Subject: Welding robot cell for our hire fleet

We hire welding equipment to small fabrication shops and pay for every repair ourselves. Our customers can't find enough welders for short runs of brackets and frames. We want a MIG welding cell: a fixture table with a six-axis collaborative arm that travels along it. We would take 150 a year, as a middle-priced product.

Workpieces are up to 2.1 x 0.8 m and 300 kg. Our clamps are the 16 mm system on a 50 mm grid, and the table should stand 800 to 900 mm high. The arm must carry 10 kg, reach at least 1.25 m from its first axis to its tool face, and travel at least 1.7 m at 500 mm/s. It should return to a seam within 0.5 mm. The tool face must be ISO 9409-1-50-4-M6, so that our other tools fit.

Welding is up to 300 A with 1.2 mm wire from standard 300 mm spools with a 51 mm bore. The shops have a 400 V, 32 A three-phase socket, grinding dust and spatter. With the arm parked, everything must fit a bay of 3.0 x 2.0 m. A cell moves a few times a year, so it must weigh less than 900 kg and weld again on the day it arrives.

People work beside it without a fence, so contact must stay within ISO/TS 15066. When the power fails, the arm must not drop or lose its position. Our fitters have hand tools only, and should be able to change a failed joint on site in half a day.

The builder is a machine shop with its own sheet-metal department. Its press brake can't close a deep U, and at our volume it can't pay for moulds that need thousands of parts.

## Design

**Where the travel goes**

The cell moves several times a year and must weld the same day. A track on the floor behind the table would leave the whole top free, but somebody would have to align two structures after every move. I put the track on the table's rear edge, so that arm, track and fixtures travel as one. It costs 300 mm of width. A top of 2,400 x 1,200 mm then keeps 2,400 x 900 clear but for a button post in one corner, enough for the 2.1 x 0.8 m workpiece.

The top is S355, cut from 15 mm plate and faced to 12 after welding and stress relief. The grid bores are finished in that same position, because welding would pull finished bores out of place. Seven cross ribs and two long ones, 10 x 70 mm, interlock through half-depth slots. The worst case is 300 kg on one cross rib, right over a slot: 2.94 kN x 0.388 x 0.788 / 1.176 = 764 N m. The 35 mm of rib left there can't carry that alone. With a 100 mm strip of the top acting with it, the stress is about 140 MPa, so the welds beside the slots matter. The arm's 460 N m tilt and 80 kg on the same rib add 381 N m there: about 210 MPa, against a yield of 355. Six square-tube legs with M16 levelling feet set the height at 850 mm.

**Moving 80 kg without a screw that whips**

Arm, carriage, feeder and tool come to about 80 kg. A 25 mm ball screw with 20 mm lead would turn at 1,500 rpm for 500 mm/s, and over 2.2 m it whips at about 700. A rack would lie open to spatter. I choose a steel-corded AT5 belt, 25 mm wide, in the 46 mm gap between two extruded beams. One turn of the 22-tooth pulley is 110 mm, so 500 mm/s needs 273 rpm, or 2,730 at the 400 W servo before its 10:1 gearbox. It gives 650 N continuously and 950 N at peak, where the belt's teeth set the limit.

Each beam carries a size 20 profile rail under an extruded cover. The rails are 146 mm apart. A 460 N m tilt, the peak of the arm's second joint, puts 460 / 0.146 / 2 = 1.6 kN on a ball block, which is light for a size rated above 10 kN. A 0.3 mm stainless strip covers the belt and passes under the saddle.

The track plates are held by M14 screws through the grid's own bores. The corner legs cover two of these places, so each end plate has three screws instead of four.

**Six joints, three drives**

The customer pays for repairs, so I want few kinds of spare. Six joints use three sizes of drive: a frameless motor, a 120:1 strain wave gear and a crossed roller bearing. Planetary gearheads would be cheaper, but they bring backlash at the torch and leave the cables outside. A hollow drive takes the harness through its middle.

J2 is the hard one. I estimate the upper arm at 9 kg, elbow 4, forearm 5 and wrist 4. With the tool face 1.25 m out, upper arm and forearm level and wrist down, their own weight asks for 157 N m and the payload for 10 x 9.81 x 1.25 = 123. That is 280 N m, against 280 rated and 459 peak. At the full 1,418 mm it is about 298, so the arm may pass through that pose but not hold it all day. J1 carries no weight about its axis. J3 needs about 107 N m of its 140. All this has the load's centre at the tool face, where J4 needs 29 and J5 19; J6 needs about 10 with a tool 100 mm off its axis. Each of these three has 52.

Spring-applied brakes hold 4 N m on the large rotors, which is 480 N m at the joint. The medium and small ones hold 288 and 96. An absolute encoder on each output, driven by a steel tube through the rotor, still reads the joint's angle after a power cut. A torque sensor between each drive and the next link feels contact.

The links are hollow A356 sand castings with 4 to 6 mm walls. Die-casting tools would never pay at 150 a year, and milling such curved hollows from solid wastes most of the block. At the upper arm's waist, 102 mm across with a 4.5 mm wall, 300 N m gives 300,000 / (π x 48.8² x 4.5) = 9 MPa. There the foundry sets the wall, not the load; the open corners are weaker, and must still be worked out at J2's 459 N m. Each corner has a slanted opening through which the screws are reached. Its cover is nylon, printed from powder, because six different shapes at this volume don't justify moulds.

**Wire, current and cables**

A feeder on the floor would have to push wire all the way to the torch, so it rides behind the carriage. Its bracket is a hat section too deep for the brake, so one leg is welded on. An energy chain beside the table brings power, gas, air and the wire conduit. The torch cable runs outside the arm through two split guides, so it can be changed without opening a joint.

The torch is a bought air-cooled one for 350 A. It dips 22° and its neck bends 25° more, so with the tool face upright the wire already points 47° down, close to a fillet's angle.

The wire is live from the spool on. The spindle is therefore acetal, and the conduit starts in a ceramic eye. Laminate parts the arm from the torch and from the carriage, so that stray weld current can't return through the bearings.

**Building it and taking it apart**

The table is welded, relieved, machined and put on its legs. Then come track and carriage. Each drive is built on the bench and screwed into its link as a unit. The arm is wired on its own base plate, which has an opening under J1 for that joint's plugs. The plate's two dowels then enter the laminate on the carriage. Torch, chain tray, feeder and chain follow, and after them power source, cabinet and spool stand go under the table.

For a repair at J2, J3 or J5, the fitter opens the covers, unplugs the drive and undoes two rings of screws; at J6 the tool flange comes off first. J4 takes longer: its inner screws are reached down the forearm with a key about 0.4 m long, once J5's drive is out. Leads to the joints beyond pass through the drive's tube, so their contacts must be released from the plugs too. The weak point is J1: all the leads to the other joints pass through it, and its own plugs are reached from below, with the arm lifted off the carriage. J2's drive also stands over part of J1's inner ring of screws, and has to come out first.

**Check against the request**

Workpiece area, 16 mm bores on a 50 mm grid, table height and tool face: met. The 300 kg is met for strength at the worst rib; sag is to be tested. Reach is met, √(1,410² + 150²) = 1,418 mm. Travel is met: 1,960 mm between bumpers, and 1,920 with the controller stopping 20 mm short at each end. Speed is met: 650 N at 500 mm/s takes 325 W of the servo's 400. The 10 kg payload just equals J2's continuous rating at 1.25 m, before the torch cable's weight, so it stays to be tested once the links are weighed; if no margin is left, they must get lighter or J2 stronger.

The bay is met: about 2.57 x 1.66 m over chain loop, wire conduit, feeder and pendant. Mass is met at 771 kg. Supply is met: 300 A at 29 V is 8.7 kW at the arc, about 13 with a fifth lost in the source and 2 for the controller, and the socket gives 22 kVA. The 300 A is below the torch's 350, but its duty cycle there in mixed gas isn't shown, and its maker must state it. Wire and spool fit. The 0.5 mm return depends on belt stretch and is to be tested.

Not dropping after a power cut is met by the brakes above, at J2 with 480 N m against 298. The absolute encoders give each angle within one turn, but J3, J4 and J6 turn through more than 360°, so the controller also stores which turn they are in, at every change; that is to be tested. The track's servo has a brake and a multi-turn absolute encoder. Contact forces are to be tested, at speeds first worked out from ISO/TS 15066. The carriage has seven safety edges that give 40 mm. They use 3 mm to switch and 15 while the controller responds. Braking 80 kg from 500 mm/s with 950 N takes 10.5. The motor's own inertia comes on top: a rotor of 1 x 10⁻⁴ kg m², a high guess for 400 W, acts at the belt like 33 kg and takes 4.3 more. That makes 33 mm, which is 3 too many for edges that give 30, and leaves 7 with these. Two of the seven stand on the ends of the feeder's case, at its outer side, because the case would otherwise strike a person behind the table bare.

Dust sealing, welding on the day of arrival and the half-day joint change are to be tested; J1 and J4 are the doubtful ones, and if they take too long, their through leads need plugs on both sides of the joint, and J4's inner screws need an opening in the forearm close to them. Cost is not yet worked out.

Three more weaknesses stay open. At the near end the foot of the chain's loop lies about 80 mm past the end of its ledge, which must grow by as much. The torch cable is too short for a torch tilted back toward the track or for J6 turned 90° and more, and has to be lengthened. The table is only oiled against spatter; the buyer has to say whether that will do or it needs nitriding.

design.py (build123d, millimetres) builds the pieces and their assembly, and ends with product, the parts list, where each made piece names the folder of its shop programs. Part 1 of 5:

FILE: design.py
"""Welding cell: a six-axis collaborative arm with a MIG torch, on a belt-driven track along a fixture table."""
import math
from collections import defaultdict, namedtuple
from contextlib import contextmanager
from dataclasses import dataclass
from functools import cache

from build123d import *


# ---------------------------------------------------------------- sizes: screws and fits
PITCH = {2.5: 0.45, 3: 0.5, 4: 0.7, 5: 0.8, 6: 1, 8: 1.25, 10: 1.5, 12: 1.75, 14: 2, 16: 2}
CLEAR = {2.5: 2.9, 3: 3.4, 4: 4.5, 5: 5.5, 6: 6.6, 8: 9, 10: 11, 12: 13.5}
COUNTERBORE = {3: 6.5, 4: 8, 5: 9.5, 6: 11, 8: 14}
CAP_HEAD = {2.5: (4.5, 2), 3: (5.5, 2.5), 4: (7, 3), 5: (8.5, 4), 6: (10, 5), 8: (13, 6), 10: (16, 8), 12: (18, 10), 14: (21, 12)}  # ISO 4762, class 12.9: head, key
DOWELS, BAND_NUT, LOCK_NUT, FLANGE_NUT, WASHERS = {3: 8, 4: 12, 5: 10, 6: 12}, (4, 7, 3.2), (16, 24, 14.8), (12, 18, 12, 0, 26), {8: (8.4, 16, 1.6), 12: (13, 30, 6)}
BED_DOWEL, DECK_DOWEL, BASE_DOWEL, DOWEL_IN = (8, 16), (10, 32), (10, 24), 6  # the last two pass through their plates and stand out on both sides
NYLOCS = {5: (8, 4.7, 1.5), 6: (10, 5.2, 1.8)}  # ISO 7040: flats, hexagon, collar
LEAD = 0.5  # lead-in chamfer
SLIP, TIGHT, BOND, SEAT_N7 = 0.04, 0.03, 0.06, 0.02  # on the diameter: a pilot's play, a press fit, a bonded seat, a bearing's seat
PIN_PLAY = 0.02  # of a reamed hole that slides onto a dowel
DOWEL_SLOT = 2  # the second of two dowels has this much room along their line
RING_PLAY = 0.02  # of a rotor bearing's outer ring, which retaining compound holds
LINK_PLAY = 0.1  # of a drive's pilots in the milled links
LUG_L, LUG_T, LUG_BARREL, LOCK_WASHER = 14, 0.8, 4.4, (4.3, 8, 0.5)  # on an M4 earth stud

# ---------------------------------------------------------------- sizes: table
TABLE_X, TABLE_Y, TABLE_Z, PLATE, APRON = 1200, 2400, 850, 12, 100
GRID, BORE = 50, 16  # system 16 fixture bores
RIB_T, RIB_H, CROSS_RIB_Y, LONG_RIB_X = 10, 70, (-900, -600, -300, 100, 400, 700, 950), (-200, 200)
LEG, LEG_WALL, LEG_X, LEG_Y, LEG_Z = 70, 4, 545, (-1145, -45, 1145), 52
LEG_PAD, LEG_HEAD_T, LEG_SEAT_Z, LEG_SCREWS = 80, 8, 755, ((60, 60), (60, -20), (-20, 60))
LEG_SEAT_EDGE = TABLE_X / 2 - PLATE - LEG_X
FOOT_D, FOOT_STEM, FOOT_H = 76, 16, 100

# ---------------------------------------------------------------- sizes: track
TRACK_X, CARRIAGE_Y, STROKE = -450, 950, (-1930, 30)
BED_X, BED_Y, BED_T, BED_SINK, BED_AT = 300, 200, 32, 16, (-1100, -650, -250, 200, 650, 1100)
BED_SCREWS = [(x, y) for x in (-125, 125) for y in (-75, 75)]
BEAM_Z = TABLE_Z + BED_T
BEAM_U, BEAM_W, BEAM_H, BEAM_L = 73, 100, 40, 2240  # a beam's middle from the track's, and its lower step
HOOD_W, HOOD_TOP, HOOD_WALL = 72, 73, 4  # the cover on top of it
TROUGH_W, TROUGH_Z, BEAM_SCREW_U, PORTS = 48, 15, 41, ((-32, 7.5), (32, 7.5))
RAIL_SEAT, DATUM_H = (-10, 12), 3  # milled along the trough; the rail lies against its outer shoulder
TOE_L, TOE_W, TOE_H, TOE_Z, TOE_U, TOE_SCREWS = 70, 22, 14, 7, 62, (-24, 0, 24)
END_L, END_STEP, END_SINK, AXLE_Z = 60, 28, 20, 20
END_DOWEL, END_DOWEL_Z = (6, DOWELS[6]), 7.5  # it locates an end block on the beam's milled end
END_THREADS, CAP_THREADS = [(u, 29) for u in (-28, 28)], [(u, z) for u in (-20, 20) for z in (48, 65)]  # in the end faces of both steps, for accessories
AXLE_Y = BEAM_L / 2 + END_L / 2
RAIL_W, RAIL_H, RAIL_L, RAIL_PITCH = 20, 17.5, 2236, 60  # size 20 profile rail; it runs on for the bumpers' stroke
RAIL_SCREWS = [RAIL_PITCH * k for k in range(-18, 19)]
BLOCK_W, BLOCK_L, BLOCK_H, BLOCK_Y, BLOCK_HOLES = 44, 77, 30, 80, [(x, y) for x in (-16, 16) for y in (-18, 18)]
PULLEY_TEETH, BELT_PITCH, PULLEY_D, BELT_W, BELT_T = 22, 5, 33.8, 25, 1.5  # AT5 belt
AXLE_D, AXLE_SEAT, AXLE_BEARING, AXLE_REACH, KEY, KEY_L, KEY_AT = 12, 14, (12, 28, 8), 200, 4, 25, 180
AXLE_BORE = AXLE_BEARING[1] - SEAT_N7
GEARBOX, GEARBOX_NECK, GEARBOX_GRIP, GEARBOX_SCREWS = 60, 30, 73, [(y, z) for y in (-21, 21) for z in (-12, 12)]
BUMPER_D, BUMPER_L, BUMPER_STUD, BUMPER_Z = 25, 20, 18, 55
GUARD_T, GUARD_PATH, GUARD_SCREWS = 2, [(23, 41.5), (52, 41.5), (52, 1), (74, 1)], [(x, 64) for x in (-12, 12)]  # from a beam's end
STRIP_W, STRIP_T, STRIP_WAY = 56, 0.3, (59, 4)  # the cover strip over the belt, and its way through saddle and tensioners
STRIP_BAR, STRIP_BAR_Y, STRIP_SCREW_X = (72, 16, 6), 14, 32  # the bars that clamp its ends, from a beam's end
SADDLE_Z = BEAM_Z + TROUGH_Z + BLOCK_H
SADDLE_L, WING_W, WING_T, RISER_W, RISER_H = 240, 196, 18, 68, 31
NOTCH, NOTCH_R, DATUM_W = (88, 20), 9, 6  # the tensioners lie in notches, and so stop 25 short of the strip's bars
BELT_DROP = SADDLE_Z - (BEAM_Z + AXLE_Z + PULLEY_D / 2)  # from the saddle to the belt's toothed side
GRIP_W, GRIP_TEETH, GRIP_T, GROOVE, GRIP_SCREWS = 44, 12, 8, (3.8, 2.6, 1.3), [(x, y) for x in (-18, 18) for y in (-16, 16)]  # the belt's clamps
GRIP_L = GRIP_TEETH * BELT_PITCH
TENSIONER_W, TENSIONER_T, TENSIONER_H, TAKE_UP, DRAW_SCREWS, JACK_Z = 70, 10, 28, 4, [(x, 9) for x in (-10, 10)], 22
TAIL_Z = (-4.3, -0.3)  # the wide part of a tensioner's tail, between the beams' tops and the saddle
RISER_SCREWS = [(x, y) for x in (-22, 22) for y in (-85, -65, 65, 85)]
DECK_DOWELS, BASE_DOWELS = [(0, y) for y in (-75, 75)], [(x, 0) for x in (-85, 85)]  # no dowel reaches through the insulating plate
DECK_X, DECK_Y, DECK_T, INSULATOR_X, INSULATOR_T, FOOTPLATE, FOOTPLATE_T = (-170, 100), 244, 20, (-108, 100), 10, 200, 12
FOOTPLATE_SCREWS = [(x, y) for x in (-85, 85) for y in (-85, 85)]
BUSH_D, BUSH_HEAD, CABLE_WELL, DECK_WELL = 12, (20, 3), 120, (104, 6)
SAFETY_EDGE, SAFETY_EDGE_X = (60, 20), (-164, 94)  # depth and width; along each end of the carriage plate

# ---------------------------------------------------------------- sizes: energy chain, feeder and their brackets
CHAIN_X, CHAIN_W, CHAIN_H, CHAIN_PITCH, CHAIN_R, CHAIN_LINKS, CHAIN_FIXED = -665, 96, 50, 56, 100, 42, 16
CHAIN_PLATE, CHAIN_PIN, CHAIN_BEND, CHAIN_SAG = 4, 16, (-4, 34), 1.5  # the last three links sag by this angle
CHAIN_ANCHOR_Y, CHAIN_END_Y = 705, 830  # the first pin, and the last one at the carriage
TRAY_Z, TRAY_T, TRAY_Y, TRAY_W, TRAY_LIP, LEDGE_Y, LEDGE_R = 808, 3, (-310, 910), 120, 20, (-1130, -312), 20
TRAY_BOLTS, LEDGE_BOLTS, LEDGE_SLOT = (-225, 225, 525, 825), (-1025, -725, -375), (20, 10)
WORK_BOLT, WORK_LUG, WORK_SPRING = 1025, (25, 4, 30), (13, 29, 3)  # along the rear apron; to the barrel, palm, barrel; its conical washer
BRACKET_T, BRACKET_X, BRACKET_Y, BRACKET_H, BRACKET_FOOT = 4, (-322, -115), (-50, 90), 168, 30
BRACKET_SCREWS = [(x, y) for x in (-158, -127) for y in (-69, 109)]
HANGER_X, HANGER_W, HANGER_Z = -295, 40, (-408, -150, 158)  # its web passes the tray's lip with 25 to spare for fingers
HANGER_SCREWS = [(-314, z) for z in (25, 135)]
BRACKET_CUT = 12  # behind the carriage plate, the bracket's legs end this far above it
HANGER_EDGE_X, LONG_EDGE_Z, SHORT_EDGE_L, BRACKET_EDGE_X = -315, (HANGER_Z[0], 8), 140, -237  # safety edges on the hanger's flanges and the bracket's far leg
BRACKET_WINDOW, LINER_T, HANGER_WINDOW, HANGER_WINDOW_AT = (46, 44), 2, (76, 56), (13, 54)  # for the leads out of the chain
CHAIN_SCREWS = [(x, z) for x in (-30, 30) for z in (-15, 15)]
FEEDER, FEEDER_AT, FEEDER_SCREWS = (184, 160, 216), (-397, -30, -264), [(y, z) for y in (-22, 35) for z in (-350, -190)]
FEEDER_EDGE_X, FEEDER_EDGE_L = -469, 196  # safety edges on the ends of its case, at the side where people reach in

# ---------------------------------------------------------------- sizes: arm
FOOT_Z, SHOULDER_Z, UPPER_ARM, FOREARM, WRIST_OFFSET, FLANGE_REACH = 1000, 245, 710, 540, 150, 160
ELBOW_Z = SHOULDER_Z + UPPER_ARM
ARM_OFFSET = 195  # the upper arm stands this far beside J1
J1_SEAM, J2_SEAM, J3_SEAM, J4_SEAM, J5_SEAM, J6_SEAM = 116, 104, 76, 135, 75, 124.5
GAP = 1  # between two links at a seam
BASE_D, BASE_FOOT, BASE_WAIST, BASE_PCD, SCALLOP = 190, 12, 144, 170, 17
SOCKET_X, SOCKET_Z, SOCKET_THREAD, SOCKET_BOSS = -98, 34, 25, 46
Ring = namedtuple("Ring", "bore rear front width")
RINGS = {"base": Ring(142, 148, 149, 36), "elbow": Ring(108, 117, 112, 40), "flange": Ring(85, 89, 88, 24.5)}
RING_SEAM = (7, 3, 87.4)  # round the flange ring: from its rear, width, root
INNER_BLEND, DRAFT, LOFT_STEP = 14, 1.5, 16
COVER_WALL, COVER_GRIP, GASKET, GASKET_SET, RIM_DEPTH = 3, 3.5, 2, 1.3, 9
COVER_PAD = 5.4  # round each screw; the pads stop the foam gasket's squeeze at 35 %
COVER_SCREW_IN, OPENING_IN = 3, 8  # from the skin to a cover's screws, and to the opening under it
LIGHT_W, LIGHT_T = 10, 1.5
VENT_X = 102  # the plug in the wrist
# A limb lies in the XY plane, along +X. At a corner a barrel turns off toward +Y. Rows are (distance, radius).
# full: 2 is a ball-like corner, more is squarer. cut: two points of the cover's seam. screws: their angles round the cover.
Corner = namedtuple("Corner", "x way barrel full cut screws")
Limb = namedtuple("Limb", "rows corners wall")
LIMBS = {
    "shoulder": Limb([(0, 76), (90, 76), (SHOULDER_Z - J1_SEAM, 75)],
                     [Corner(0, 1, [(0, 76), (J2_SEAM, 75)], 3, ((-76, 50), (72, -76)), (40, 130, -130, -40))], 6),
    "upper arm": Limb([(0, 73), (60, 71), (150, 62), (260, 55), (420, 51), (540, 54), (640, 58), (UPPER_ARM, 60)],
                      [Corner(0, 1, [(0, 73), (ARM_OFFSET - J2_SEAM, 75)], 2.1, ((-73, 6), (102, -67)), (0, 62, 135, -135, -62)),
                       Corner(UPPER_ARM, -1, [(0, 60), (ARM_OFFSET - J3_SEAM, 60)], 2.1, ((-60, 8), (104, -56)), (0, 62, 140, -140, -62))], 4.5),
    "elbow": Limb([(0, 60), (70, 60), (J4_SEAM, 56)],
                  [Corner(0, 1, [(0, 60), (J3_SEAM, 60)], 2.1, ((-60, 12), (66, -60)), (45, 135, -135, -45))], 5),
    "forearm": Limb([(0, 51), (60, 48), (130, 45), (280, 45), (345, 49), (FOREARM - J4_SEAM, 55)],
                    [Corner(0, 1, [(0, 51), (J5_SEAM, 47)], 2.05, ((-50, 33), (62, -48)), (0, 112, -112))], 4),
    "wrist": Limb([(0, 52), (70, 48), (J6_SEAM, 45)],
                  [Corner(0, 1, [(0, 51), (WRIST_OFFSET - J5_SEAM, 47)], 2.05, ((-50, 22), (62, -48)), (60, 180, -60))], 4),
}


# ---------------------------------------------------------------- sizes: joint drives, all of them
Bolts = namedtuple("Bolts", "d length count circle start")
TUBE_SEAT, SENSOR_SPIGOT = 10, 2  # the guide tube's collar is pressed in between them, in the output bearing's bore
CUP_SPIGOT, CUP_PLAY, SEAL_LAND = 3, 0.02, 1  # the flexspline's pilot; the shoulder between the shaft seal and the front bearing
ANGLE_ENCODER_T, ANGLE_HUB, HUB_SCREW_ANGLE, MOTOR_STUD_L = 7, 4, 215, 20  # the output's encoder, its hub's wall and set screw; the motor's earth screw
MOTOR_PLUG, PLUG_LATCH = (7, 8.5, 24), 2.5  # 2 x 2 poles at 3 mm pitch, as mated
PILOT, BRAKE_FLANGE, BOARD_T, ENCODER_T, CUP_WALL, BOSS_T, DOWEL_ANGLE = 2, 3, 1.6, 3, 0.8, 6, 15
BRAKE_PILOT, BRAKE_RECESS, POST_THREAD = 1.5, 5.5, 6  # the cap's spigot enters the recess in which the brake's disc turns
CARRIER_H, CARRIER_RING, CARRIER_POST = 6, (6, 3.2), 5.4  # the board's carrier: height, its ring's width and height, its posts
SPRING_GAP, SPRING_FREE = 1.2, 2.2  # the rotor's wave washer; the stack moves its gap by 0.3 either way
END_WINDING, WINDING_INSET, WINDING_GAP = 4, (1.5, 3), 1.5  # it stands out of the stator's iron at each end: length, from bore and outside, room all round it
LEAD_GROOVE = (2, 1.5)  # width and depth; the strain gauges' leads are potted in it, between the hub's screws


@dataclass(frozen=True)
class Drive:
    """One size of joint. Z runs toward the output, from the face on which the drive is screwed to its link."""
    size: int
    od: float  # of output bearing and gear housing
    pilot: float
    flange: tuple  # diameter, thickness
    seam: float  # the link's skirt ends here
    seat: float  # thickness of the link's seat
    front: float  # the gear housing ends here
    bearing: tuple  # crossed roller: bore, inner ring, width
    cup: tuple  # flexspline: diameter, boss, length to the circular spline, pilot bore
    spline: float
    stator: tuple  # its iron: diameter, bore, length
    ball: tuple  # rotor bearings: bore, outside, width
    ball_number: int
    spring: tuple  # their wave washer: thickness, waves
    shoulder: float  # of the rotor shaft
    shaft_seal: tuple  # between gear and motor: outside, width
    tube: tuple  # cable guide: outside, bore
    brake: tuple  # diameter, length
    encoder: float
    board: tuple  # diameter, bore
    lead: tuple  # the motor lead's hole: radius, diameter
    sensor: tuple  # hub radius, hub height, disc thickness
    slots: tuple  # radius, width, spoke
    socket: float  # thickness of the driven link's flange
    seal: tuple  # outside, width
    dowel: float
    mount: Bolts  # drive to link
    tie: Bolts  # through bearing, gear housing and spline
    boss: Bolts  # flexspline to bearing
    boss_pins: Bolts
    hub: Bolts  # sensor to bearing; they stand between the spokes
    hub_pins: Bolts
    rim: Bolts  # sensor to the driven link
    rear: Bolts  # brake and cap to the motor housing
    posts: Bolts  # output encoder and board to brake

    spline_front = property(lambda d: d.front - d.cup[2])
    spline_rear = property(lambda d: d.spline_front - d.spline)
    web = property(lambda d: d.spline_rear - PILOT - d.shaft_seal[1] - SEAL_LAND - d.ball[2])
    iron_front = property(lambda d: d.web - 1)
    iron_rear = property(lambda d: d.iron_front - d.stator[2])
    motor_end = property(lambda d: d.iron_rear - END_WINDING)
    winding = property(lambda d: (d.stator[1] + 2 * WINDING_INSET[0], d.stator[0] - 2 * WINDING_INSET[1]))
    recess = property(lambda d: (d.winding[0] - 2 * WINDING_GAP, d.winding[1] + 2 * WINDING_GAP))  # for the end windings, in housing and cap
    front_recess = property(lambda d: d.iron_front + END_WINDING + WINDING_GAP)
    rear_recess = property(lambda d: d.motor_end - WINDING_GAP)
    cap_rear = property(lambda d: d.motor_end - d.ball[2])
    brake_bore = property(lambda d: d.brake[0] - 6)
    brake_rear = property(lambda d: d.cap_rear - d.brake[1])
    board_rear = property(lambda d: d.brake_rear - CARRIER_H - BOARD_T)
    tube_rear = property(lambda d: d.board_rear - ANGLE_ENCODER_T)
    output = property(lambda d: d.front + d.bearing[2])
    sensor_rear = property(lambda d: d.output + d.sensor[1])
    top = property(lambda d: d.sensor_rear + d.sensor[2])
    sensor_od = property(lambda d: d.od + 3)
    window = property(lambda d: 2 * d.slots[0] + d.slots[1])


LARGE = Drive(size=32, od=112, pilot=90, flange=(134, 7), seam=13, seat=12, front=25, bearing=(26, 80, 22.5), cup=(81, 52, 28, 26), spline=14,
              stator=(94, 62, 26), ball=(30, 42, 7), ball_number=6806, spring=(0.4, 4), shoulder=33.5, shaft_seal=(40, 4), tube=(22, 19), brake=(76, 14), encoder=38, board=(76, 24), lead=(42.5, 6),
              sensor=(36.5, 5, 11), slots=(39.5, 5, 8), socket=13, seal=(124, 6), dowel=6,
              mount=Bolts(5, 16, 8, 123, 0), tie=Bolts(4, 75, 16, 102, 11.25), boss=Bolts(8, 16, 8, 40, 22.5), boss_pins=Bolts(4, DOWELS[4], 4, 46, 0),
              hub=Bolts(6, 20, 12, 58, 15), hub_pins=Bolts(6, DOWELS[6], 2, 40, 60),
              rim=Bolts(6, 16, 8, 100, 0), rear=Bolts(4, 16, 4, 102, 45), posts=Bolts(2.5, 20, 3, 46, 30))
MEDIUM = Drive(size=25, od=85, pilot=68, flange=(104, 6), seam=11, seat=10, front=6, bearing=(20, 60, 18.5), cup=(63.5, 40, 24, 20), spline=10,
               stator=(68, 42, 31), ball=(25, 37, 7), ball_number=6805, spring=(0.3, 4), shoulder=28, shaft_seal=(35, 4), tube=(17, 14), brake=(54, 13), encoder=38, board=(76, 24), lead=(30.2, 5.5),
               sensor=(27.5, 5, 10), slots=(30, 4, 7), socket=11, seal=(97, 5), dowel=4,
               mount=Bolts(4, 14, 8, 95, 0), tie=Bolts(4, 60, 12, 77, 0), boss=Bolts(6, 12, 8, 30, 22.5), boss_pins=Bolts(4, DOWELS[4], 4, 34, 0),
               hub=Bolts(6, 16, 6, 42, 30), hub_pins=Bolts(6, DOWELS[6], 2, 42, 60),
               rim=Bolts(5, 14, 6, 76, 0), rear=Bolts(4, 16, 4, 77, 45), posts=Bolts(2.5, 20, 3, 46, 30))
SMALL = Drive(size=20, od=70, pilot=56, flange=(84, 5), seam=9, seat=8, front=5, bearing=(14, 48, 16.5), cup=(51, 32, 21.5, 16), spline=7,
              stator=(50, 30, 20), ball=(17, 26, 5), ball_number=6803, spring=(0.3, 3), shoulder=19.5, shaft_seal=(25, 3), tube=(12, 10), brake=(38, 12), encoder=24, board=(60, 14), lead=(21.6, 5),
              sensor=(21, 4, 9), slots=(23, 3, 6), socket=9, seal=(80, 4), dowel=3,
              mount=Bolts(3, 12, 6, 77, 0), tie=Bolts(3, 50, 12, 63, 15), boss=Bolts(5, 12, 8, 24, 22.5), boss_pins=Bolts(3, DOWELS[3], 4, 27, 0),
              hub=Bolts(5, 14, 6, 31, 30), hub_pins=Bolts(5, DOWELS[5], 2, 31, 60),
              rim=Bolts(4, 12, 6, 61, 0), rear=Bolts(3, 14, 4, 63, 45), posts=Bolts(2.5, 20, 3, 31, 30))
GAUGE_SPOKES = ((0, 180), (120, 300))  # two full bridges, each of two half bridges on opposite spokes
FLANGE_BOLTS = Bolts(4, 10, 6, SMALL.rim.circle, 30)  # tool flange to the last sensor
TOOL_BOLTS, TOOL_PILOT, TOOL_BORE, TOOL_DOWEL, FLANGE_T = Bolts(6, 30, 4, 50, 45), 63, 31.5, 6, 10  # ISO 9409-1-50-4-M6

# ---------------------------------------------------------------- sizes: torch and cable guides
TORCH_AT, TORCH_DIP, TORCH_SEAT = (205, 0, 150), 22, 34
MOUNT_FOOT, MOUNT_FOOT_T, MOUNT_T, MOUNT_SCREWS = 76, 12, 20, (-12, 10)
MOUNT_DOWEL, MOUNT_DOWELS = (4, DOWELS[4]), (-1, 22)  # they hold the bracket midway between the bushes
DISC_T, TOOL_BUSH, DISC_DOWEL_IN = 6, (9, 16, 13.2, 3, 10.5), 4  # the insulating disc
TOOL_WASHER = (6.4, 11, 1.6)  # in each bush's cup
MOUNT_X = DISC_T + MOUNT_FOOT_T
CLAMP_L, CLAMP_W, CLAMP_H, FORK_W, FORK_Z = 48, 56, 26, 40, -58
CLAMP_SCREWS, FORK_SCREWS = [(x, y) for x in (-14, 14) for y in (-22.5, 22.5)], [(-12, -42), (12, -42)]
NECK_D, NECK_START, NECK_RUNS, NECK_R, NECK_BEND = 16, 10, (50, 92), 80, 25
# The neck's tubes: outside, bore, where each starts in the torch's body, and how far it ends short of the diffuser
NECK_TUBES = {"jacket": (NECK_D, 14, NECK_START, 6), "sleeve": (14, 12, 4, 0.5), "conductor": (12, 6, -56, 0)}
CORE_STEM, CORE_HEAD, CORE_X = 12, 32, (-60, -28)  # the torch's brass core; its head is a slit collar round the conductor
CORE_SLIT, CORE_SLIT_X, PINCH_SCREW, PINCH_BOSS = 1.2, -46, (-37, 4.5, -10.5), (14, 21)
NECK_RING, NECK_GROOVE, NECK_RING_X = (9.5, 1.5), (9.7, 2.1), -52  # the O-ring that seals the gas, behind the slit
NECK_KEY, NECK_THREAD, TORCH_PIN = (4, 2.5, (20, 38)), (10, 10), 4  # the key: width, height, from and to
DIFFUSER, DIFFUSER_THREAD, NOZZLE, TIP = (34, 18, 11), (14, 14), (24, 17.5, 86), (8, 28)
SLEEVE_L, SLEEVE_THREAD, SLEEVE_COLLAR = 37, (20, 12), (22, -10)  # the nozzle's insulator
EYE_SCREW_GRIP, HOLDER_EYE_SCREWS, ELBOW_EYE_SCREWS = 10, (-18.5, 18.5), (-22, 22)  # both eyes are split
HOSE_D, BAND_W, BAND_T, INSERT = 22, 22, 10, (4, 5, 8)
ELBOW_GUIDE, FOREARM_GUIDE = (-117, -92, 106), (310, 134)  # the hose's eyes: from J3; along and above the forearm

# ---------------------------------------------------------------- sizes: equipment
PAN, PAN_T, PAN_AT, PAN_FEET = (636, 314, 35), 3, (54, -277, 70), [(x, y) for x in (-285, 285) for y in (-125, 125)]
PAN_SLOTS = [(x, y) for x in (-270, -80) for y in (-20, 40)]
UPRIGHT = [(141, 0), (151, 115), (221, 310), (276, 370), (341, 370), (358, 342), (288, 125), (286, 0)]  # from the pan's middle
UPRIGHT_Y, UPRIGHT_W, CHEEK_T, RIM_T, SOLE, SOLE_T = -23, 50, 4, 3, (190, 130), 6
SOLE_SCREWS = [(x, y) for x in (-78, 78) for y in (-50, 50)]
SPINDLE_AT, SPINDLE_D, SPINDLE_L, SPINDLE_SHANK, COLLAR = (256, 266), 50.5, 125, 24, (78, 14)  # for the 51 mm bore of a 300 mm spool
THUMB_SCREW, SPINDLE_THREAD = (6, 20), 27  # in the collar; in the spindle's shank
SPOOL_W, SPOOL_SEAT = 103, (62, 6)  # EN ISO 544 S 300
GUIDE_ARM_AT, GUIDE_ARM_LEAN, GUIDE_ARM, CONDUIT_EYE = (88, 322), 18, (145, 100, 46, 310), 105
INLET_AT, INLET_STUD, INLET_NOSE, CONDUIT_D, CONDUIT_R = 230, (12, 20), (-30, 22), 8, 175  # the conduit's inlet guide sits in the blade's slot
INLET_EYE, CONDUIT_GRIP = 13, 16
PLINTH, PLINTH_T, CABINET, CABINET_AT = (222, 550, 120), 2, (205, 460, 615), (454, 282)
CABINET_SCREWS = [(x, y) for x in (-70, 70) for y in (-220, 160)]
WELDER, WELDER_AT = (600, 330, 560), (268, 855)
POST, POST_T, POST_W, POST_TILT, POST_AT = (100, 117, 125), 5, 45, 20, (498, 1175)
BUTTON_BOX, BUTTON_BOX_AT = (76, 120, 50), (80, -25)
HOLDER_Y, HOLDER_Z, HOLDER_W, HOLDER_LIP, HOLDER_T, HOLDER_BOLTS = (830, 1140), (630, 800), 82, 105, 3, (875, 1025)
PENDANT, PENDANT_Y = (22, 255, 185), 810
DRIVE_BOX, DRIVE_BOX_AT, SWITCH_BOX, SWITCH_BOX_AT = (270, 200, 160), (10, 590), (70, 80, 125), (500, 600)


# ================================================================ features that many pieces share
X, Y, Z = Vector(1, 0, 0), Vector(0, 1, 0), Vector(0, 0, 1)
ON, UNDER = (Align.CENTER, Align.CENTER, Align.MIN), (Align.CENTER, Align.CENTER, Align.MAX)


def frame(origin=(0, 0, 0), x=(1, 0, 0), z=(0, 0, 1)):
    return Plane(Vector(origin), x_dir=x, z_dir=z).location


def above(z):
    """A face that looks up."""
    return Pos(0, 0, z)


def below(z):
    """A face that looks down."""
    return Pos(0, 0, z) * Rot(180, 0, 0)


def polar(radius, angle):
    return radius * math.cos(math.radians(angle)), radius * math.sin(math.radians(angle))


def round_of(bolts):
    return [polar(bolts.circle / 2, bolts.start + 360 * k / bolts.count) for k in range(bolts.count)]


def on_top(points, z, at=Pos()):
    """Places for holes or screws that go down from z."""
    return [at * Pos(x, y) * above(z) for x, y in points]


def underneath(points, z, at=Pos()):
    """Places for holes or screws that go up from z."""
    return [at * Pos(x, y) * below(z) for x, y in points]


def facing(points, way):
    """Places for holes or screws in a face that looks this way."""
    return [Plane(Vector(p), z_dir=way).location for p in points]


def drill(places, d, depth):
    with Locations(*places):
        Cylinder(d / 2, depth, align=UNDER, mode=Mode.SUBTRACT)


def tap(places, d, depth):
    """A blind thread, with its core hole three pitches deeper."""
    drill(places, d, depth)
    drill(places, round(d - PITCH[d], 1), depth + 3 * PITCH[d])


def counterbore(places, d, depth, sink=None):
    drill(places, CLEAR[d], depth)
    drill(places, COUNTERBORE[d], sink or d + 0.5)


def chamfered(points):
    """An outline's corners; a third number breaks that corner."""
    out = []
    for before, here, after in zip(points[-1:] + points[:-1], points, points[1:] + points[:1]):
        p = Vector(here[:2])
        out += [tuple(p + (Vector(q[:2]) - p).normalized() * here[2])[:2] for q in (before, after)] if len(here) > 2 else [here]
    return out


def outline(points, plane=Plane.XY, radius=0):
    with BuildSketch(plane) as sketch:
        Polygon(*chamfered(list(points)), align=None)
        if radius:
            fillet(sketch.vertices(), radius)
    return sketch.sketch


def dowel_seats(points, d, z, play=0):
    """A hole for the first of two dowels, and for the second a slot that points at it."""
    hole, slot = map(Vector, points)
    with BuildSketch(Plane.XY.offset(z)) as sketch:
        with Locations(hole):
            Circle((d + play) / 2)
        SlotCenterPoint(slot, slot + (slot - hole).normalized() * DOWEL_SLOT / 2, d + PIN_PLAY)
    return sketch.sketch


def turn(profile, at=Pos(), mode=Mode.ADD):
    """Revolves a half section of (radius, z) about Z."""
    revolve(at * outline(profile, Plane.XZ), Axis.Z.located(at), mode=mode)


def ring(inner, outer, z0, z1, lead=0):
    """The half section of a plain ring."""
    return [(d / 2, z, lead) if lead and d else (d / 2, z) for d, z in ((inner, z0), (outer, z0), (outer, z1), (inner, z1))]


def block(x, y, z, mode=Mode.ADD, radius=0, axis=Axis.Z):
    """A box between limits, with its edges along one axis rounded."""
    box = Solid.make_box(x[1] - x[0], y[1] - y[0], z[1] - z[0], Plane((x[0], y[0], z[0])))
    add(box.fillet(radius, box.edges().filter_by(axis)) if radius else box, mode=mode)


def span(size, middle=0):
    return middle - size / 2, middle + size / 2


def folded(path, t, plane, radius=None):
    """The section of a sheet that is bent along this middle line."""
    points, sides, mid = [Vector(p) for p in path], [], (radius or t) + t / 2
    ways = [(b - a).normalized() for a, b in zip(points, points[1:])]
    left = lambda way: Vector(-way.Y, way.X)
    with BuildSketch(plane) as sketch:
        with BuildLine():
            for side in (t / 2, -t / 2):
                here = points[0] + left(ways[0]) * side
                for p, a, b in zip(points[1:], ways, ways[1:]):
                    back = mid * math.tan(math.radians(a.get_angle(b)) / 2)
                    Line(here, start := p - a * back + left(a) * side)
                    TangentArc(start, here := p + b * back + left(b) * side, tangent=a)
                Line(here, points[-1] + left(ways[-1]) * side)
            for p, way in ((points[0], ways[0]), (points[-1], ways[-1])):
                Line(p + left(way) * t / 2, p - left(way) * t / 2)
        make_face()
    return sketch.sketch


def along_y(y):
    """A plane for sections in (x, z) that are extruded from y toward -Y."""
    return Plane.XZ.offset(-y)


def fold_pan(size, t):
    """A pan upside down, with its top at z = 0."""
    for long, wide, plane in ((size[0], size[1], Plane.XZ), (size[1], size[0], Plane.YZ)):
        edge = long / 2 - t / 2
        extrude(folded([(-edge, -size[2]), (-edge, -t / 2), (edge, -t / 2), (edge, -size[2])], t, plane), wide / 2 - 2 * t, both=True)


# ================================================================ standard parts
@cache
def make_screw(d, length):
    head, key = CAP_HEAD[d]
    with BuildPart() as part:
        turn([(0, -length), (d / 2, -length, min(0.6, d / 10)), (d / 2, 0), (head / 2, 0), (head / 2, d, d / 10), (0, d)])
        with BuildSketch(Plane.XY.offset(d)):
            RegularPolygon(key / 2, 6, major_radius=False)
        extrude(amount=-0.55 * d, mode=Mode.SUBTRACT)
    return part.part


@cache
def make_set_screw(d, length):
    with BuildPart() as part:
        turn([(0, -length), (d / 2, -length, 0.6), (d / 2, 0), (0, 0)])
        with BuildSketch():
            RegularPolygon(d / 4, 6, major_radius=False)
        extrude(amount=-0.45 * d, mode=Mode.SUBTRACT)
    return part.part


@cache
def make_thumb_screw():
    with BuildPart() as part:
        turn([(0, -THUMB_SCREW[1]), (THUMB_SCREW[0] / 2, -THUMB_SCREW[1], 0.6), (THUMB_SCREW[0] / 2, 0), (6, 0), (6, 10), (12, 10, 0.6), (12, 15, 0.6), (0, 15)])
    return part.part


@cache
def make_nut(d, flats, height, collar=0, flange=0):
    with BuildPart() as part:
        with BuildSketch():
            RegularPolygon(flats / 2, 6, major_radius=False)
        extrude(amount=height)
        turn([(0, 0), (flats / 2, 0), (flats * 0.6, flats / 14), (flats * 0.6, height - flats / 14), (flats / 2, height), (0, height)], mode=Mode.INTERSECT)
        if flange:
            Cylinder(flange / 2, 2, align=ON)
        if collar:
            turn([(0, height), (0.47 * flats, height), (0.4 * flats, height + collar), (0, height + collar)])
        drill([above(height + collar)], d, height + collar)
    return part.part


@cache
def make_ring(inner, outer, height, lead=0):
    """Washers, dowels and other plain rings."""
    with BuildPart() as part:
        turn(ring(inner, outer, 0, height, lead))
    return part.part


def make_inner_race(bore, outside, width):
    return make_ring(bore, bore + 0.32 * (outside - bore), width)


def make_outer_race(bore, outside, width):
    return make_ring(bore + 0.32 * (outside - bore) + 0.4, outside, width, 0.3)


# ================================================================ table
@cache
def make_table_top():  # the bores' 0.3 mm edge break is left out
    with BuildPart() as part:
        bores = [Wire.make_circle(BORE / 2, Plane(at)) for at in GridLocations(GRID, GRID, TABLE_X // GRID, TABLE_Y // GRID)]
        extrude(Face(Wire.make_rect(TABLE_X, TABLE_Y), bores), PLATE, dir=Z, clean=False)
    return part.part


@cache
def make_apron(side, length):
    """Y is the height above its lower edge; three staggered rows of bores."""
    with BuildPart() as part:
        with BuildSketch():
            Rectangle(length, APRON - PLATE, align=(Align.CENTER, Align.MIN))
            with Locations((0, APRON / 2)):
                with GridLocations(GRID, GRID, side // GRID, 2):
                    Circle(BORE / 2, mode=Mode.SUBTRACT)
                with GridLocations(GRID, GRID, side // GRID - 1, 1):
                    Circle(BORE / 2, mode=Mode.SUBTRACT)
        extrude(amount=PLATE)
    return part.part


@cache
def make_rib(length, slots, open_edge):
    with BuildPart() as part:
        with BuildSketch():
            Rectangle(length, RIB_H, align=(Align.CENTER, Align.MIN))
            with Locations(*[(x, open_edge) for x in slots]):
                Rectangle(RIB_T + 0.4, RIB_H + 0.4, mode=Mode.SUBTRACT)
        extrude(amount=RIB_T / 2, both=True)
    return part.part


BOX_SCREWS = tuple((x, 20) for x in (DRIVE_BOX_AT[0] + 40, DRIVE_BOX_AT[0] + DRIVE_BOX[0] - 40, SWITCH_BOX_AT[0] + 18, SWITCH_BOX_AT[0] + SWITCH_BOX[0] - 18))


RIB_EARTH = (SWITCH_BOX_AT[0] - 30, 35)


def make_cross_rib():
    return make_rib(TABLE_X - 2 * PLATE, LONG_RIB_X, 0)


@cache
def make_tapped_cross_rib():
    with BuildPart() as part:
        add(make_cross_rib())
        drill(on_top(BOX_SCREWS, RIB_T / 2), 8, RIB_T)
        drill(on_top([RIB_EARTH], RIB_T / 2), 4, RIB_T)
    return part.part


def make_long_rib():
    return make_rib(TABLE_Y - 2 * PLATE, CROSS_RIB_Y, RIB_H)


@cache
def make_leg_seat():
    with BuildPart() as part:
        block((-LEG_SEAT_EDGE, LEG_PAD), (-LEG_SEAT_EDGE, LEG_PAD), (0, PLATE))
        drill(on_top(LEG_SCREWS, PLATE), 10, PLATE)
    return part.part


@cache
def make_leg_head():
    with BuildPart() as part:
        block((2 - LEG_SEAT_EDGE, LEG_PAD - 2), (2 - LEG_SEAT_EDGE, LEG_PAD - 2), (0, LEG_HEAD_T), radius=5)
        drill(on_top(LEG_SCREWS, LEG_HEAD_T), CLEAR[10], LEG_HEAD_T)
        drill([above(LEG_HEAD_T)], 20, LEG_HEAD_T)  # vents the tube
    return part.part


LEG_L = LEG_SEAT_Z - LEG_HEAD_T - LEG_Z - PLATE


@cache
def make_leg_tube():
    with BuildPart() as part:
        with BuildSketch():
            RectangleRounded(LEG, LEG, 2 * LEG_WALL)
            RectangleRounded(LEG - 2 * LEG_WALL, LEG - 2 * LEG_WALL, LEG_WALL, mode=Mode.SUBTRACT)
        extrude(amount=LEG_L)
    return part.part


@cache
def make_leg_cap():
    with BuildPart() as part:
        block(span(LEG), span(LEG), (0, PLATE), radius=2 * LEG_WALL)
        drill([above(PLATE)], FOOT_STEM, PLATE)
    return part.part


@cache
def make_levelling_foot():
    with BuildPart() as part:
        turn([(0, 0), (FOOT_D / 2, 0, 1), (FOOT_D / 2, 8), (14, 19), (FOOT_STEM / 2, 19), (FOOT_STEM / 2, FOOT_H, 1), (0, FOOT_H)])
        with BuildSketch(Plane.XY.offset(19)):
            RegularPolygon(11, 6, major_radius=False)
        extrude(amount=9)
    return part.part


# ================================================================ track
# A beam's section is drawn in (u, z), with +u toward the gap between the beams.
TOE_HOLES = [(side * (BEAM_U + TOE_U), y) for side in (-1, 1) for y in TOE_SCREWS]
BEAM_HOLES = [(side * (BEAM_U - BEAM_SCREW_U), 0) for side in (-1, 1)]
HOOD_U = (HOOD_WALL - HOOD_W) / 2
BEAM_DOWELS = [(side * BEAM_U, 0) for side in (-1, 1)]
BEAM_SCREW_Y = sorted({*BED_AT, *(-y for y in BED_AT)})  # both ways round, so that one piece serves as either beam


@cache
def make_track_plate():
    with BuildPart() as part:
        Box(BED_X, BED_Y, BED_T, align=ON)
        drill(on_top(BED_SCREWS, BED_T), 14, BED_T)
        tap(on_top(TOE_HOLES, BED_T), 6, 11)
        tap(on_top([(x, y + BEAM_L / 2 - BED_AT[-1]) for x, y in GUARD_SCREWS], BED_T), 4, 10)
        counterbore(underneath(BEAM_HOLES, 0), 6, BED_T, BED_SINK)
        drill(on_top(BEAM_DOWELS, BED_T), BED_DOWEL[0], BED_DOWEL[1] / 2)
    return part.part


def beam_section(stock=0):
    """The outline, with stock on the sole and in the rail's seat, and the voids."""
    w, t, datum, free, floor = BEAM_W / 2, TROUGH_W / 2, RAIL_SEAT[0] + stock, RAIL_SEAT[1] - stock, TROUGH_Z + DATUM_H
    trough = [(t, floor), (free, floor), (free, TROUGH_Z + stock), (datum, TROUGH_Z + stock), (datum, floor), (-t, floor)]
    slot = [(2.3, BEAM_H), (2.3, BEAM_H - 3), (5.3, BEAM_H - 3), (5.3, BEAM_H - 6.6)]
    edge = [(-w, -stock), (w, -stock), (w, BEAM_H), (t, BEAM_H), *trough, (-t, BEAM_H), *[(HOOD_U + u, z) for u, z in slot],
            *[(HOOD_U - u, z) for u, z in slot[::-1]], (-w, BEAM_H), (-w, TOE_Z + 5), (5 - w, TOE_Z + 5), (5 - w, TOE_Z), (-w, TOE_Z)]
    voids = [(4 - w, -4 - t, 16, 29.5), (t + 4, w - 4, 18, 36), (-24, -7, 4, 11), (7, 24, 4, 11)]
    return edge, [[(a, c), (b, c), (b, d), (a, d)] for a, b, c, d in voids]


@cache
def make_track_beam():
    edge, voids = beam_section()
    with BuildPart() as part:
        extrude(outline(edge, Plane.XZ), BEAM_L / 2, both=True)
        for void in voids:
            extrude(outline(void, Plane.XZ), BEAM_L / 2, both=True, mode=Mode.SUBTRACT)
        drill(on_top([(0, y) for y in RAIL_SCREWS], TROUGH_Z), 5, TROUGH_Z)
        drill(on_top([(0, y) for y in BEAM_SCREW_Y], TROUGH_Z), BED_DOWEL[0], TROUGH_Z)
        tap(underneath([(BEAM_SCREW_U, y) for y in BEAM_SCREW_Y], 0), 6, 11)
        for way in (-1, 1):
            tap(facing([(u, way * BEAM_L / 2, z) for u, z in PORTS], (0, way, 0)), 6, 13)
            drill(facing([(0, way * BEAM_L / 2, END_DOWEL_Z)], (0, way, 0)), END_DOWEL[0], END_DOWEL[1] / 2)
    return part.part


def hood_section():
    """A T-shaped foot in the beam's slot, a wall, the roof over the rail and a drip edge."""
    w, top = HOOD_W / 2, HOOD_TOP
    foot = [(2, BEAM_H + 2), (4, BEAM_H + 2), (4, BEAM_H), (2, BEAM_H), (2, BEAM_H - 3.3), (5, BEAM_H - 3.3), (5, BEAM_H - 6.3)]
    inner = [foot[0], (9, BEAM_H + 2), (9, BEAM_H), *foot[3:]]  # a wider shoulder carries the roof
    return chamfered([(-w, top, 2), *[(HOOD_U - u, z) for u, z in foot], *[(HOOD_U + u, z) for u, z in inner[::-1]], (HOOD_WALL - w, top - HOOD_WALL),
                      (w - HOOD_WALL, top - HOOD_WALL), (w - HOOD_WALL, top - 6), (w, top - 6), (w, top, 2)])


@cache
def make_track_cover():
    with BuildPart() as part:
        extrude(outline(hood_section(), Plane.XZ), BEAM_L / 2 - 0.2, both=True)
    return part.part


def toe_section():
    """It stands on its heel, so that the screws draw its toe onto the beam."""
    heel, face = -TOE_W / 2 + 1, TOE_U - BEAM_W / 2 - 0.3
    return [(heel, 0), (heel + 4, 0), (heel + 4, 0.5), (face, 0.5), (face, TOE_Z), (face + 4.5, TOE_Z), (face + 4.5, TOE_Z + 4.5), (face, TOE_Z + 4.5), (face, TOE_H), (heel, TOE_H)]

@cache
def make_toe_clamp():
    with BuildPart() as part:
        extrude(outline(toe_section(), Plane.XZ), TOE_L / 2, both=True)
        counterbore(on_top([(0, y) for y in TOE_SCREWS], TOE_H), 6, TOE_H)
    return part.part


@cache
def make_end_block(hand, driven=False):
    """It is dowelled to the beam's milled end at y = 0, stands on the track plate, and reaches toward +Y; the gap is toward hand x +X."""
    with BuildPart() as part:
        block(span(BEAM_W), (0, END_L), (0, BEAM_H))
        block(span(HOOD_W), (0, END_L - END_STEP), (BEAM_H, HOOD_TOP))
        counterbore(facing([(u, END_L, z) for u, z in PORTS], (0, 1, 0)), 6, END_L, END_SINK)
        tap(facing([(u, END_L, z) for u, z in END_THREADS] + [(u, END_L - END_STEP, z) for u, z in CAP_THREADS], Y), 6, 9)
        tap(facing([(0, 0, BUMPER_Z)], (0, -1, 0)), 6, BUMPER_STUD + 2)
        drill(facing([(0, 0, END_DOWEL_Z)], -Y), END_DOWEL[0] + PIN_PLAY, END_DOWEL[1] / 2 + 1)
        tap(on_top([(hand * (BEAM_U - STRIP_SCREW_X), STRIP_BAR_Y)], BEAM_H), 4, 9)
        seat = facing([(hand * BEAM_W / 2, END_L / 2, AXLE_Z)], (hand, 0, 0))
        drill(seat, AXLE_BORE, AXLE_BEARING[2])
        drill(seat, 22, AXLE_BEARING[2] + 3)
        if driven:
            drill(seat, AXLE_D + 1, BEAM_W)
            tap(facing([(-hand * BEAM_W / 2, END_L / 2 + y, AXLE_Z + z) for y, z in GEARBOX_SCREWS], (-hand, 0, 0)), 5, 8.5)
    return part.part


def rail_section(play):
    side = [(RAIL_W / 2, -play), (RAIL_W / 2, 5), (RAIL_W / 2 - 3, 8), (RAIL_W / 2 - 3, 10), (RAIL_W / 2, 13), (RAIL_W / 2, RAIL_H + play)]
    return [(u + play, z) for u, z in side] + [(-u - play, z) for u, z in side[::-1]]


@cache
def make_rail():
    with BuildPart() as part:
        extrude(outline(rail_section(0), Plane.XZ), RAIL_L / 2, both=True)
        counterbore(on_top([(0, y) for y in RAIL_SCREWS], RAIL_H), 5, RAIL_H, 8.5)
    return part.part


@cache
def make_ball_block():
    with BuildPart() as part:
        block(span(BLOCK_W), span(BLOCK_L), (4.6, BLOCK_H))
        extrude(outline(rail_section(0.04), Plane.XZ), BLOCK_L, both=True, mode=Mode.SUBTRACT)
        drill(on_top(BLOCK_HOLES, BLOCK_H), 5, 6)
    return part.part


GAP_W = 2 * BEAM_U - BEAM_W


def axle_profile(reach):
    """Z runs across the track, from its middle toward the drive."""
    r, seat, end = (AXLE_D + 0.01) / 2, AXLE_SEAT / 2, GAP_W / 2 + AXLE_BEARING[2]
    beyond = [(r, end + 1), (AXLE_D / 2 - SLIP / 2, end + 1), (AXLE_D / 2 - SLIP / 2, reach, LEAD), (0, reach)] if reach else [(r, end + 1, LEAD), (0, end + 1)]
    seat += -SLIP / 2 if reach else TIGHT / 2
    return [(0, -end - 1), (r, -end - 1, LEAD), (r, -GAP_W / 2), (seat, -GAP_W / 2, 0.3), (seat, GAP_W / 2, 0.3), (r, GAP_W / 2), *beyond]


KEYSEATS = ((0, AXLE_SEAT / 2 - 2.5), (KEY_AT, AXLE_D / 2 - 2.5))  # DIN 6885 A 4 x 4: place along the shaft, floor


@cache
def make_axle(reach=0):
    with BuildPart() as part:
        turn(axle_profile(reach))
        for z, floor in KEYSEATS if reach else ():
            with BuildSketch(Plane.YZ.offset(floor)):
                with Locations((0, z)):
                    SlotOverall(KEY_L, KEY, rotation=90)
            extrude(amount=KEY, mode=Mode.SUBTRACT)
    return part.part


@cache
def make_key():
    with BuildPart() as part:
        with BuildSketch(Plane.YZ):
            SlotOverall(KEY_L - 0.1, KEY, rotation=90)
        extrude(amount=KEY)
    return part.part


@cache
def make_pulley():
    hub, flange, edge = 8.3, PULLEY_D / 2 + 2, BELT_W / 2 + 0.5
    side = [(AXLE_SEAT / 2, GAP_W / 2), (hub, GAP_W / 2), (hub, edge + 1.5), (flange, edge + 1.5), (flange, edge), (PULLEY_D / 2, edge)]
    with BuildPart() as part:
        turn(side + [(r, -z) for r, z in side[::-1]])
        with PolarLocations(PULLEY_D / 2, PULLEY_TEETH):
            Box(2.4, 2.7, 2 * edge, mode=Mode.SUBTRACT)
        block((0, AXLE_SEAT / 2 + 1.8), span(KEY + SLIP), span(GAP_W), Mode.SUBTRACT)
    return part.part


@cache
def make_belt():  # an open length with an end in each clamp; it is drawn as a closed loop without its teeth
    with BuildPart() as part:
        with BuildSketch(Plane.YZ):
            SlotCenterToCenter(2 * AXLE_Y, PULLEY_D + 2 * BELT_T - 0.04)
            SlotCenterToCenter(2 * AXLE_Y, PULLEY_D + 0.04, mode=Mode.SUBTRACT)
        extrude(amount=BELT_W / 2, both=True)
    return part.part


GEARBOX_FACE = BEAM_U + BEAM_W / 2
GEARBOX_OUT = (GEARBOX_FACE + GEARBOX_NECK + 4, GEARBOX_FACE + GEARBOX_NECK + GEARBOX - 6)


@cache
def make_gearmotor():
    """On the drive shaft's Z; X is up, and the servo lies along -Y."""
    body = (GEARBOX_FACE + GEARBOX_NECK, GEARBOX_FACE + GEARBOX_NECK + GEARBOX)
    with BuildPart() as part:
        block(span(BEAM_H - 2), span(END_L - 4), (GEARBOX_FACE, body[0]), radius=3)
        block(span(GEARBOX), span(GEARBOX + 4), body, radius=5)
        with Locations(frame((0, -GEARBOX / 2, sum(body) / 2), z=(0, -1, 0))):
            Cylinder(GEARBOX / 2 - 1, 45, align=ON)
        block(span(GEARBOX), (-205, -75), body, radius=8, axis=Axis.Y)
        block((GEARBOX / 2, GEARBOX / 2 + 10), (-200, -165), span(26, sum(body) / 2), radius=3, axis=Axis.X)
        turn(ring(0, AXLE_D + KEY, GEARBOX_FACE, GEARBOX_OUT[0]), mode=Mode.SUBTRACT)
        turn(ring(0, 22.1, GEARBOX_OUT[0] - 0.1, GEARBOX_OUT[1] + 0.1), mode=Mode.SUBTRACT)
        counterbore(on_top([(z, y) for y, z in GEARBOX_SCREWS], body[1]), 5, GEARBOX + GEARBOX_NECK, GEARBOX + GEARBOX_NECK - GEARBOX_GRIP)
    return part.part


@cache
def make_gearmotor_output():
    with BuildPart() as part:
        turn(ring(AXLE_D, 22, *GEARBOX_OUT))
        block((0, AXLE_D / 2 + 1.8), span(KEY + SLIP), GEARBOX_OUT, Mode.SUBTRACT)
    return part.part


@cache
def make_bumper(d, height, stud, stud_length):
    with BuildPart() as part:
        turn([(0, -stud_length), (stud / 2, -stud_length, LEAD), (stud / 2, 0), (d / 2, 0), (d / 2, height, 1.5), (0, height)])
    return part.part


WING_SCREWS = [(u + x, v + y) for u in (-BEAM_U, BEAM_U) for v in (-BLOCK_Y, BLOCK_Y) for x, y in BLOCK_HOLES]
NOTCH_Y, DATUM_RIB = SADDLE_L / 2 - NOTCH[1], span(DATUM_W, (BLOCK_W + DATUM_W) / 2 - BEAM_U)
STRIP_WAY_Z = (TAIL_Z[1], TAIL_Z[1] + STRIP_WAY[1])


@cache
def make_saddle():
    """Its wings reach under the covers to the ball blocks, of which the rear pair lies against a rib; a belt tensioner hangs in each end, and the cover strip passes beneath."""
    with BuildPart() as part:
        Box(WING_W, SADDLE_L, WING_T, align=ON)
        Box(RISER_W, SADDLE_L, RISER_H, align=ON)
        block(DATUM_RIB, span(SADDLE_L), (-DATUM_H, 0))
        block(span(STRIP_WAY[0]), span(SADDLE_L), STRIP_WAY_Z, Mode.SUBTRACT)
        for way in (-1, 1):
            block(span(NOTCH[0]), span(2 * NOTCH[1], way * SADDLE_L / 2), (0, RISER_H), Mode.SUBTRACT, NOTCH_R)
            tap(facing([(x, way * NOTCH_Y, z) for x, z in DRAW_SCREWS], way * Y), 5, 17)
        counterbore(on_top(WING_SCREWS, WING_T), 5, WING_T, 7.5)
        tap(on_top(RISER_SCREWS, RISER_H), 8, 16)
        extrude(dowel_seats(DECK_DOWELS, DECK_DOWEL[0], RISER_H), -DOWEL_IN - 1, mode=Mode.SUBTRACT)
    return part.part


GRIP = Pos(0, TENSIONER_T - GRIP_L / 2, -BELT_DROP)  # the clamp's place under its tensioner


@cache
def make_belt_tensioner():
    """Two screws draw its lug toward the saddle, against a set screw that locks it; its tail lies on the belt's back, and the cover strip passes through the lug."""
    with BuildPart() as part:
        block(span(TENSIONER_W), (0, TENSIONER_T), (TAIL_Z[0], TENSIONER_H))
        block(span(TENSIONER_W), (TENSIONER_T - GRIP_L, 0), TAIL_Z)
        block(span(GRIP_W), (TENSIONER_T - GRIP_L, TENSIONER_T), (-BELT_DROP, TAIL_Z[0]))
        block(span(STRIP_WAY[0]), (0, TENSIONER_T), STRIP_WAY_Z, Mode.SUBTRACT, 1.6, Axis.Y)
        block(span(BELT_W + 0.6), span(2 * GRIP_L), (-BELT_DROP, BELT_T - BELT_DROP), Mode.SUBTRACT)
        drill(underneath(GRIP_SCREWS, 0, GRIP), 4, BELT_DROP)
        drill(facing([(x, TENSIONER_T, z) for x, z in DRAW_SCREWS], Y), CLEAR[5], TENSIONER_T)
        drill(facing([(0, TENSIONER_T, JACK_Z)], Y), 6, TENSIONER_T)
    return part.part


@cache
def make_belt_clamp():
    """Its grooves have the 50 degree flanks of the AT5 tooth, which is 3.6 wide at its root, 2.5 at its tip and 1.2 high."""
    mouth, floor, depth = GROOVE
    with BuildPart() as part:
        Box(GRIP_W, GRIP_L, GRIP_T, align=UNDER)
        with BuildSketch(Plane.YZ):
            with GridLocations(BELT_PITCH, 0, GRIP_TEETH, 1):
                Polygon((-mouth / 2, 0), (-floor / 2, -depth), (floor / 2, -depth), (mouth / 2, 0), align=None)
        extrude(amount=GRIP_W / 2, both=True, mode=Mode.SUBTRACT)
        drill(on_top(GRIP_SCREWS, 0), CLEAR[4], GRIP_T)
    return part.part


@cache
def make_pulley_guard():
    """It lies in the gap between the end blocks, and keeps fingers from the pulley."""
    with BuildPart() as part:
        extrude(folded(GUARD_PATH, GUARD_T, Plane.YZ), GAP_W / 2 - 0.5, both=True)
        drill(on_top(GUARD_SCREWS, GUARD_T), CLEAR[4], GUARD_T)
    return part.part


STRIP_SCREWS = [(side * STRIP_SCREW_X, 0) for side in (-1, 1)]


@cache
def make_cover_strip():
    """It is stretched between the end blocks with 500 N, overlaps both beams, and keeps spatter and wire ends off the belt."""
    with BuildPart() as part:
        Box(STRIP_W, BEAM_L + 2 * STRIP_BAR_Y + STRIP_BAR[1], STRIP_T, align=ON)
    return part.part


@cache
def make_strip_bar():
    """Two of them clamp each end of the cover strip."""
    with BuildPart() as part:
        Box(*STRIP_BAR, align=ON)
        drill(on_top(STRIP_SCREWS, STRIP_BAR[2]), CLEAR[4], STRIP_BAR[2])
    return part.part


@cache
def make_carriage_plate():
    with BuildPart() as part:
        block(DECK_X, span(DECK_Y), (0, DECK_T), radius=6)
        counterbore(on_top(RISER_SCREWS, DECK_T), 8, DECK_T)
        drill(on_top(FOOTPLATE_SCREWS, DECK_T), 8, DECK_T)
        drill(on_top(BRACKET_SCREWS, DECK_T), 6, DECK_T)
        drill(on_top(DECK_DOWELS, DECK_T), DECK_DOWEL[0], DECK_T)
        drill([above(DECK_T)], *DECK_WELL)  # room for the harness's bend under J1
    return part.part


@cache
def make_safety_edge(length):
    """A switching strip along X; it bulges toward +Y."""
    deep, high = SAFETY_EDGE
    with BuildPart() as part:
        with BuildSketch(Plane.YZ) as section:
            Rectangle(deep, high, align=(Align.MIN, Align.CENTER))
            fillet(section.vertices().group_by(Axis.X)[-1], 5)
        extrude(amount=length / 2, both=True)
    return part.part


@cache
def make_insulating_plate():
    with BuildPart() as part:
        block(INSULATOR_X, span(DECK_Y), (0, INSULATOR_T), radius=6)
        drill(on_top(FOOTPLATE_SCREWS, INSULATOR_T), BUSH_D + 0.5, INSULATOR_T)
        drill([above(INSULATOR_T)], CABLE_WELL, INSULATOR_T)
        for dowels in (DECK_DOWELS, BASE_DOWELS):
            extrude(dowel_seats(dowels, BASE_DOWEL[0], 0), INSULATOR_T, mode=Mode.SUBTRACT)
    return part.part


BASE_BOLTS = Bolts(8, 20, 4, BASE_PCD, 45)


@cache
def make_base_plate():
    with BuildPart() as part:
        block(span(FOOTPLATE), span(FOOTPLATE), (0, FOOTPLATE_T), radius=6)
        drill(on_top(FOOTPLATE_SCREWS, FOOTPLATE_T), BUSH_D + 0.5, FOOTPLATE_T)
        drill(on_top(round_of(BASE_BOLTS), FOOTPLATE_T), 8, FOOTPLATE_T)
        drill([above(FOOTPLATE_T)], CABLE_WELL, FOOTPLATE_T)
        drill(on_top(BASE_DOWELS, FOOTPLATE_T), BASE_DOWEL[0], FOOTPLATE_T)
    return part.part


def bush_profile():
    return [(4.2, -18), (BUSH_D / 2, -18, LEAD), (BUSH_D / 2, 0), (BUSH_HEAD[0] / 2, 0), (BUSH_HEAD[0] / 2, BUSH_HEAD[1]), (4.2, BUSH_HEAD[1])]


@cache
def make_insulating_bush():
    with BuildPart() as part:
        turn(bush_profile())
    return part.part


# ================================================================ energy chain, feeder bracket and feeder
def chain_cheeks(pinned, holed):
    """A link's side plates. It runs from its outer plates at y = 0 to its pins at y = -pitch; +Z is the inside of the bend."""
    outer, r = CHAIN_W / 2, CHAIN_H / 2
    for side in (-1, 1):
        ends = [(outer - CHAIN_PLATE, 0)] * holed + [(outer - 2 * CHAIN_PLATE - 0.2, -CHAIN_PITCH)] * pinned
        for x, y in ends:
            with Locations(frame((side * x, y, 0), (0, 1, 0), (side, 0, 0))):
                Cylinder(r, CHAIN_PLATE, align=ON)
            block(sorted((side * x, side * (x + CHAIN_PLATE))), sorted((y, -CHAIN_PITCH / 2)), span(CHAIN_H))
        block(sorted((side * (outer - 2 * CHAIN_PLATE - 0.2), side * outer)), span(4, -CHAIN_PITCH / 2), span(CHAIN_H))
        if pinned:
            with Locations(frame((side * (outer - CHAIN_PLATE - 1), -CHAIN_PITCH, 0), (0, 1, 0), (side, 0, 0))):
                Cylinder(CHAIN_PIN / 2, CHAIN_PLATE + 0.5, align=ON)
        if holed:
            drill([frame((side * outer, 0, 0), (0, 1, 0), (side, 0, 0))], CHAIN_PIN + 0.3, CHAIN_PLATE)


@cache
def make_chain_link(lidded):
    inside = CHAIN_W / 2 - 2 * CHAIN_PLATE - 0.4
    with BuildPart() as part:
        chain_cheeks(True, True)
        for z, lid in ((-CHAIN_H / 2, CHAIN_PITCH - 2.5), (CHAIN_H / 2 - 3, CHAIN_PITCH - 17)):
            block(span(CHAIN_W - 2), span(4, -CHAIN_PITCH / 2), (z, z + 3))
            block((-inside, inside), span(lid if lidded else 22, -CHAIN_PITCH / 2), (z, z + 3))
    return part.part


@cache
def make_chain_anchor():
    """The fixed end: pins for the first link at y = -pitch, and a floor that is screwed to the tray."""
    with BuildPart() as part:
        chain_cheeks(True, False)
        block(span(CHAIN_W), (-CHAIN_PITCH / 2 - 2, 10), (-CHAIN_H / 2, 6 - CHAIN_H / 2))
        drill(on_top([(x, -8) for x in (-25, 25)], 6 - CHAIN_H / 2), CLEAR[5], 6)
    return part.part


CHAIN_END_L = CARRIAGE_Y + BRACKET_Y[0] - CHAIN_END_Y


@cache
def make_chain_end():
    """The moving end: eyes for the last link at y = 0, and a frame that is screwed to the feeder bracket."""
    with BuildPart() as part:
        chain_cheeks(False, True)
        block(span(CHAIN_W), (-CHAIN_END_L, -CHAIN_PITCH / 2), span(CHAIN_H))
        block(span(46), (-CHAIN_END_L, 0), span(CHAIN_H - 8), Mode.SUBTRACT)
        drill(facing([(x, -CHAIN_END_L, z) for x, z in CHAIN_SCREWS], (0, -1, 0)), 5, 12)
    return part.part
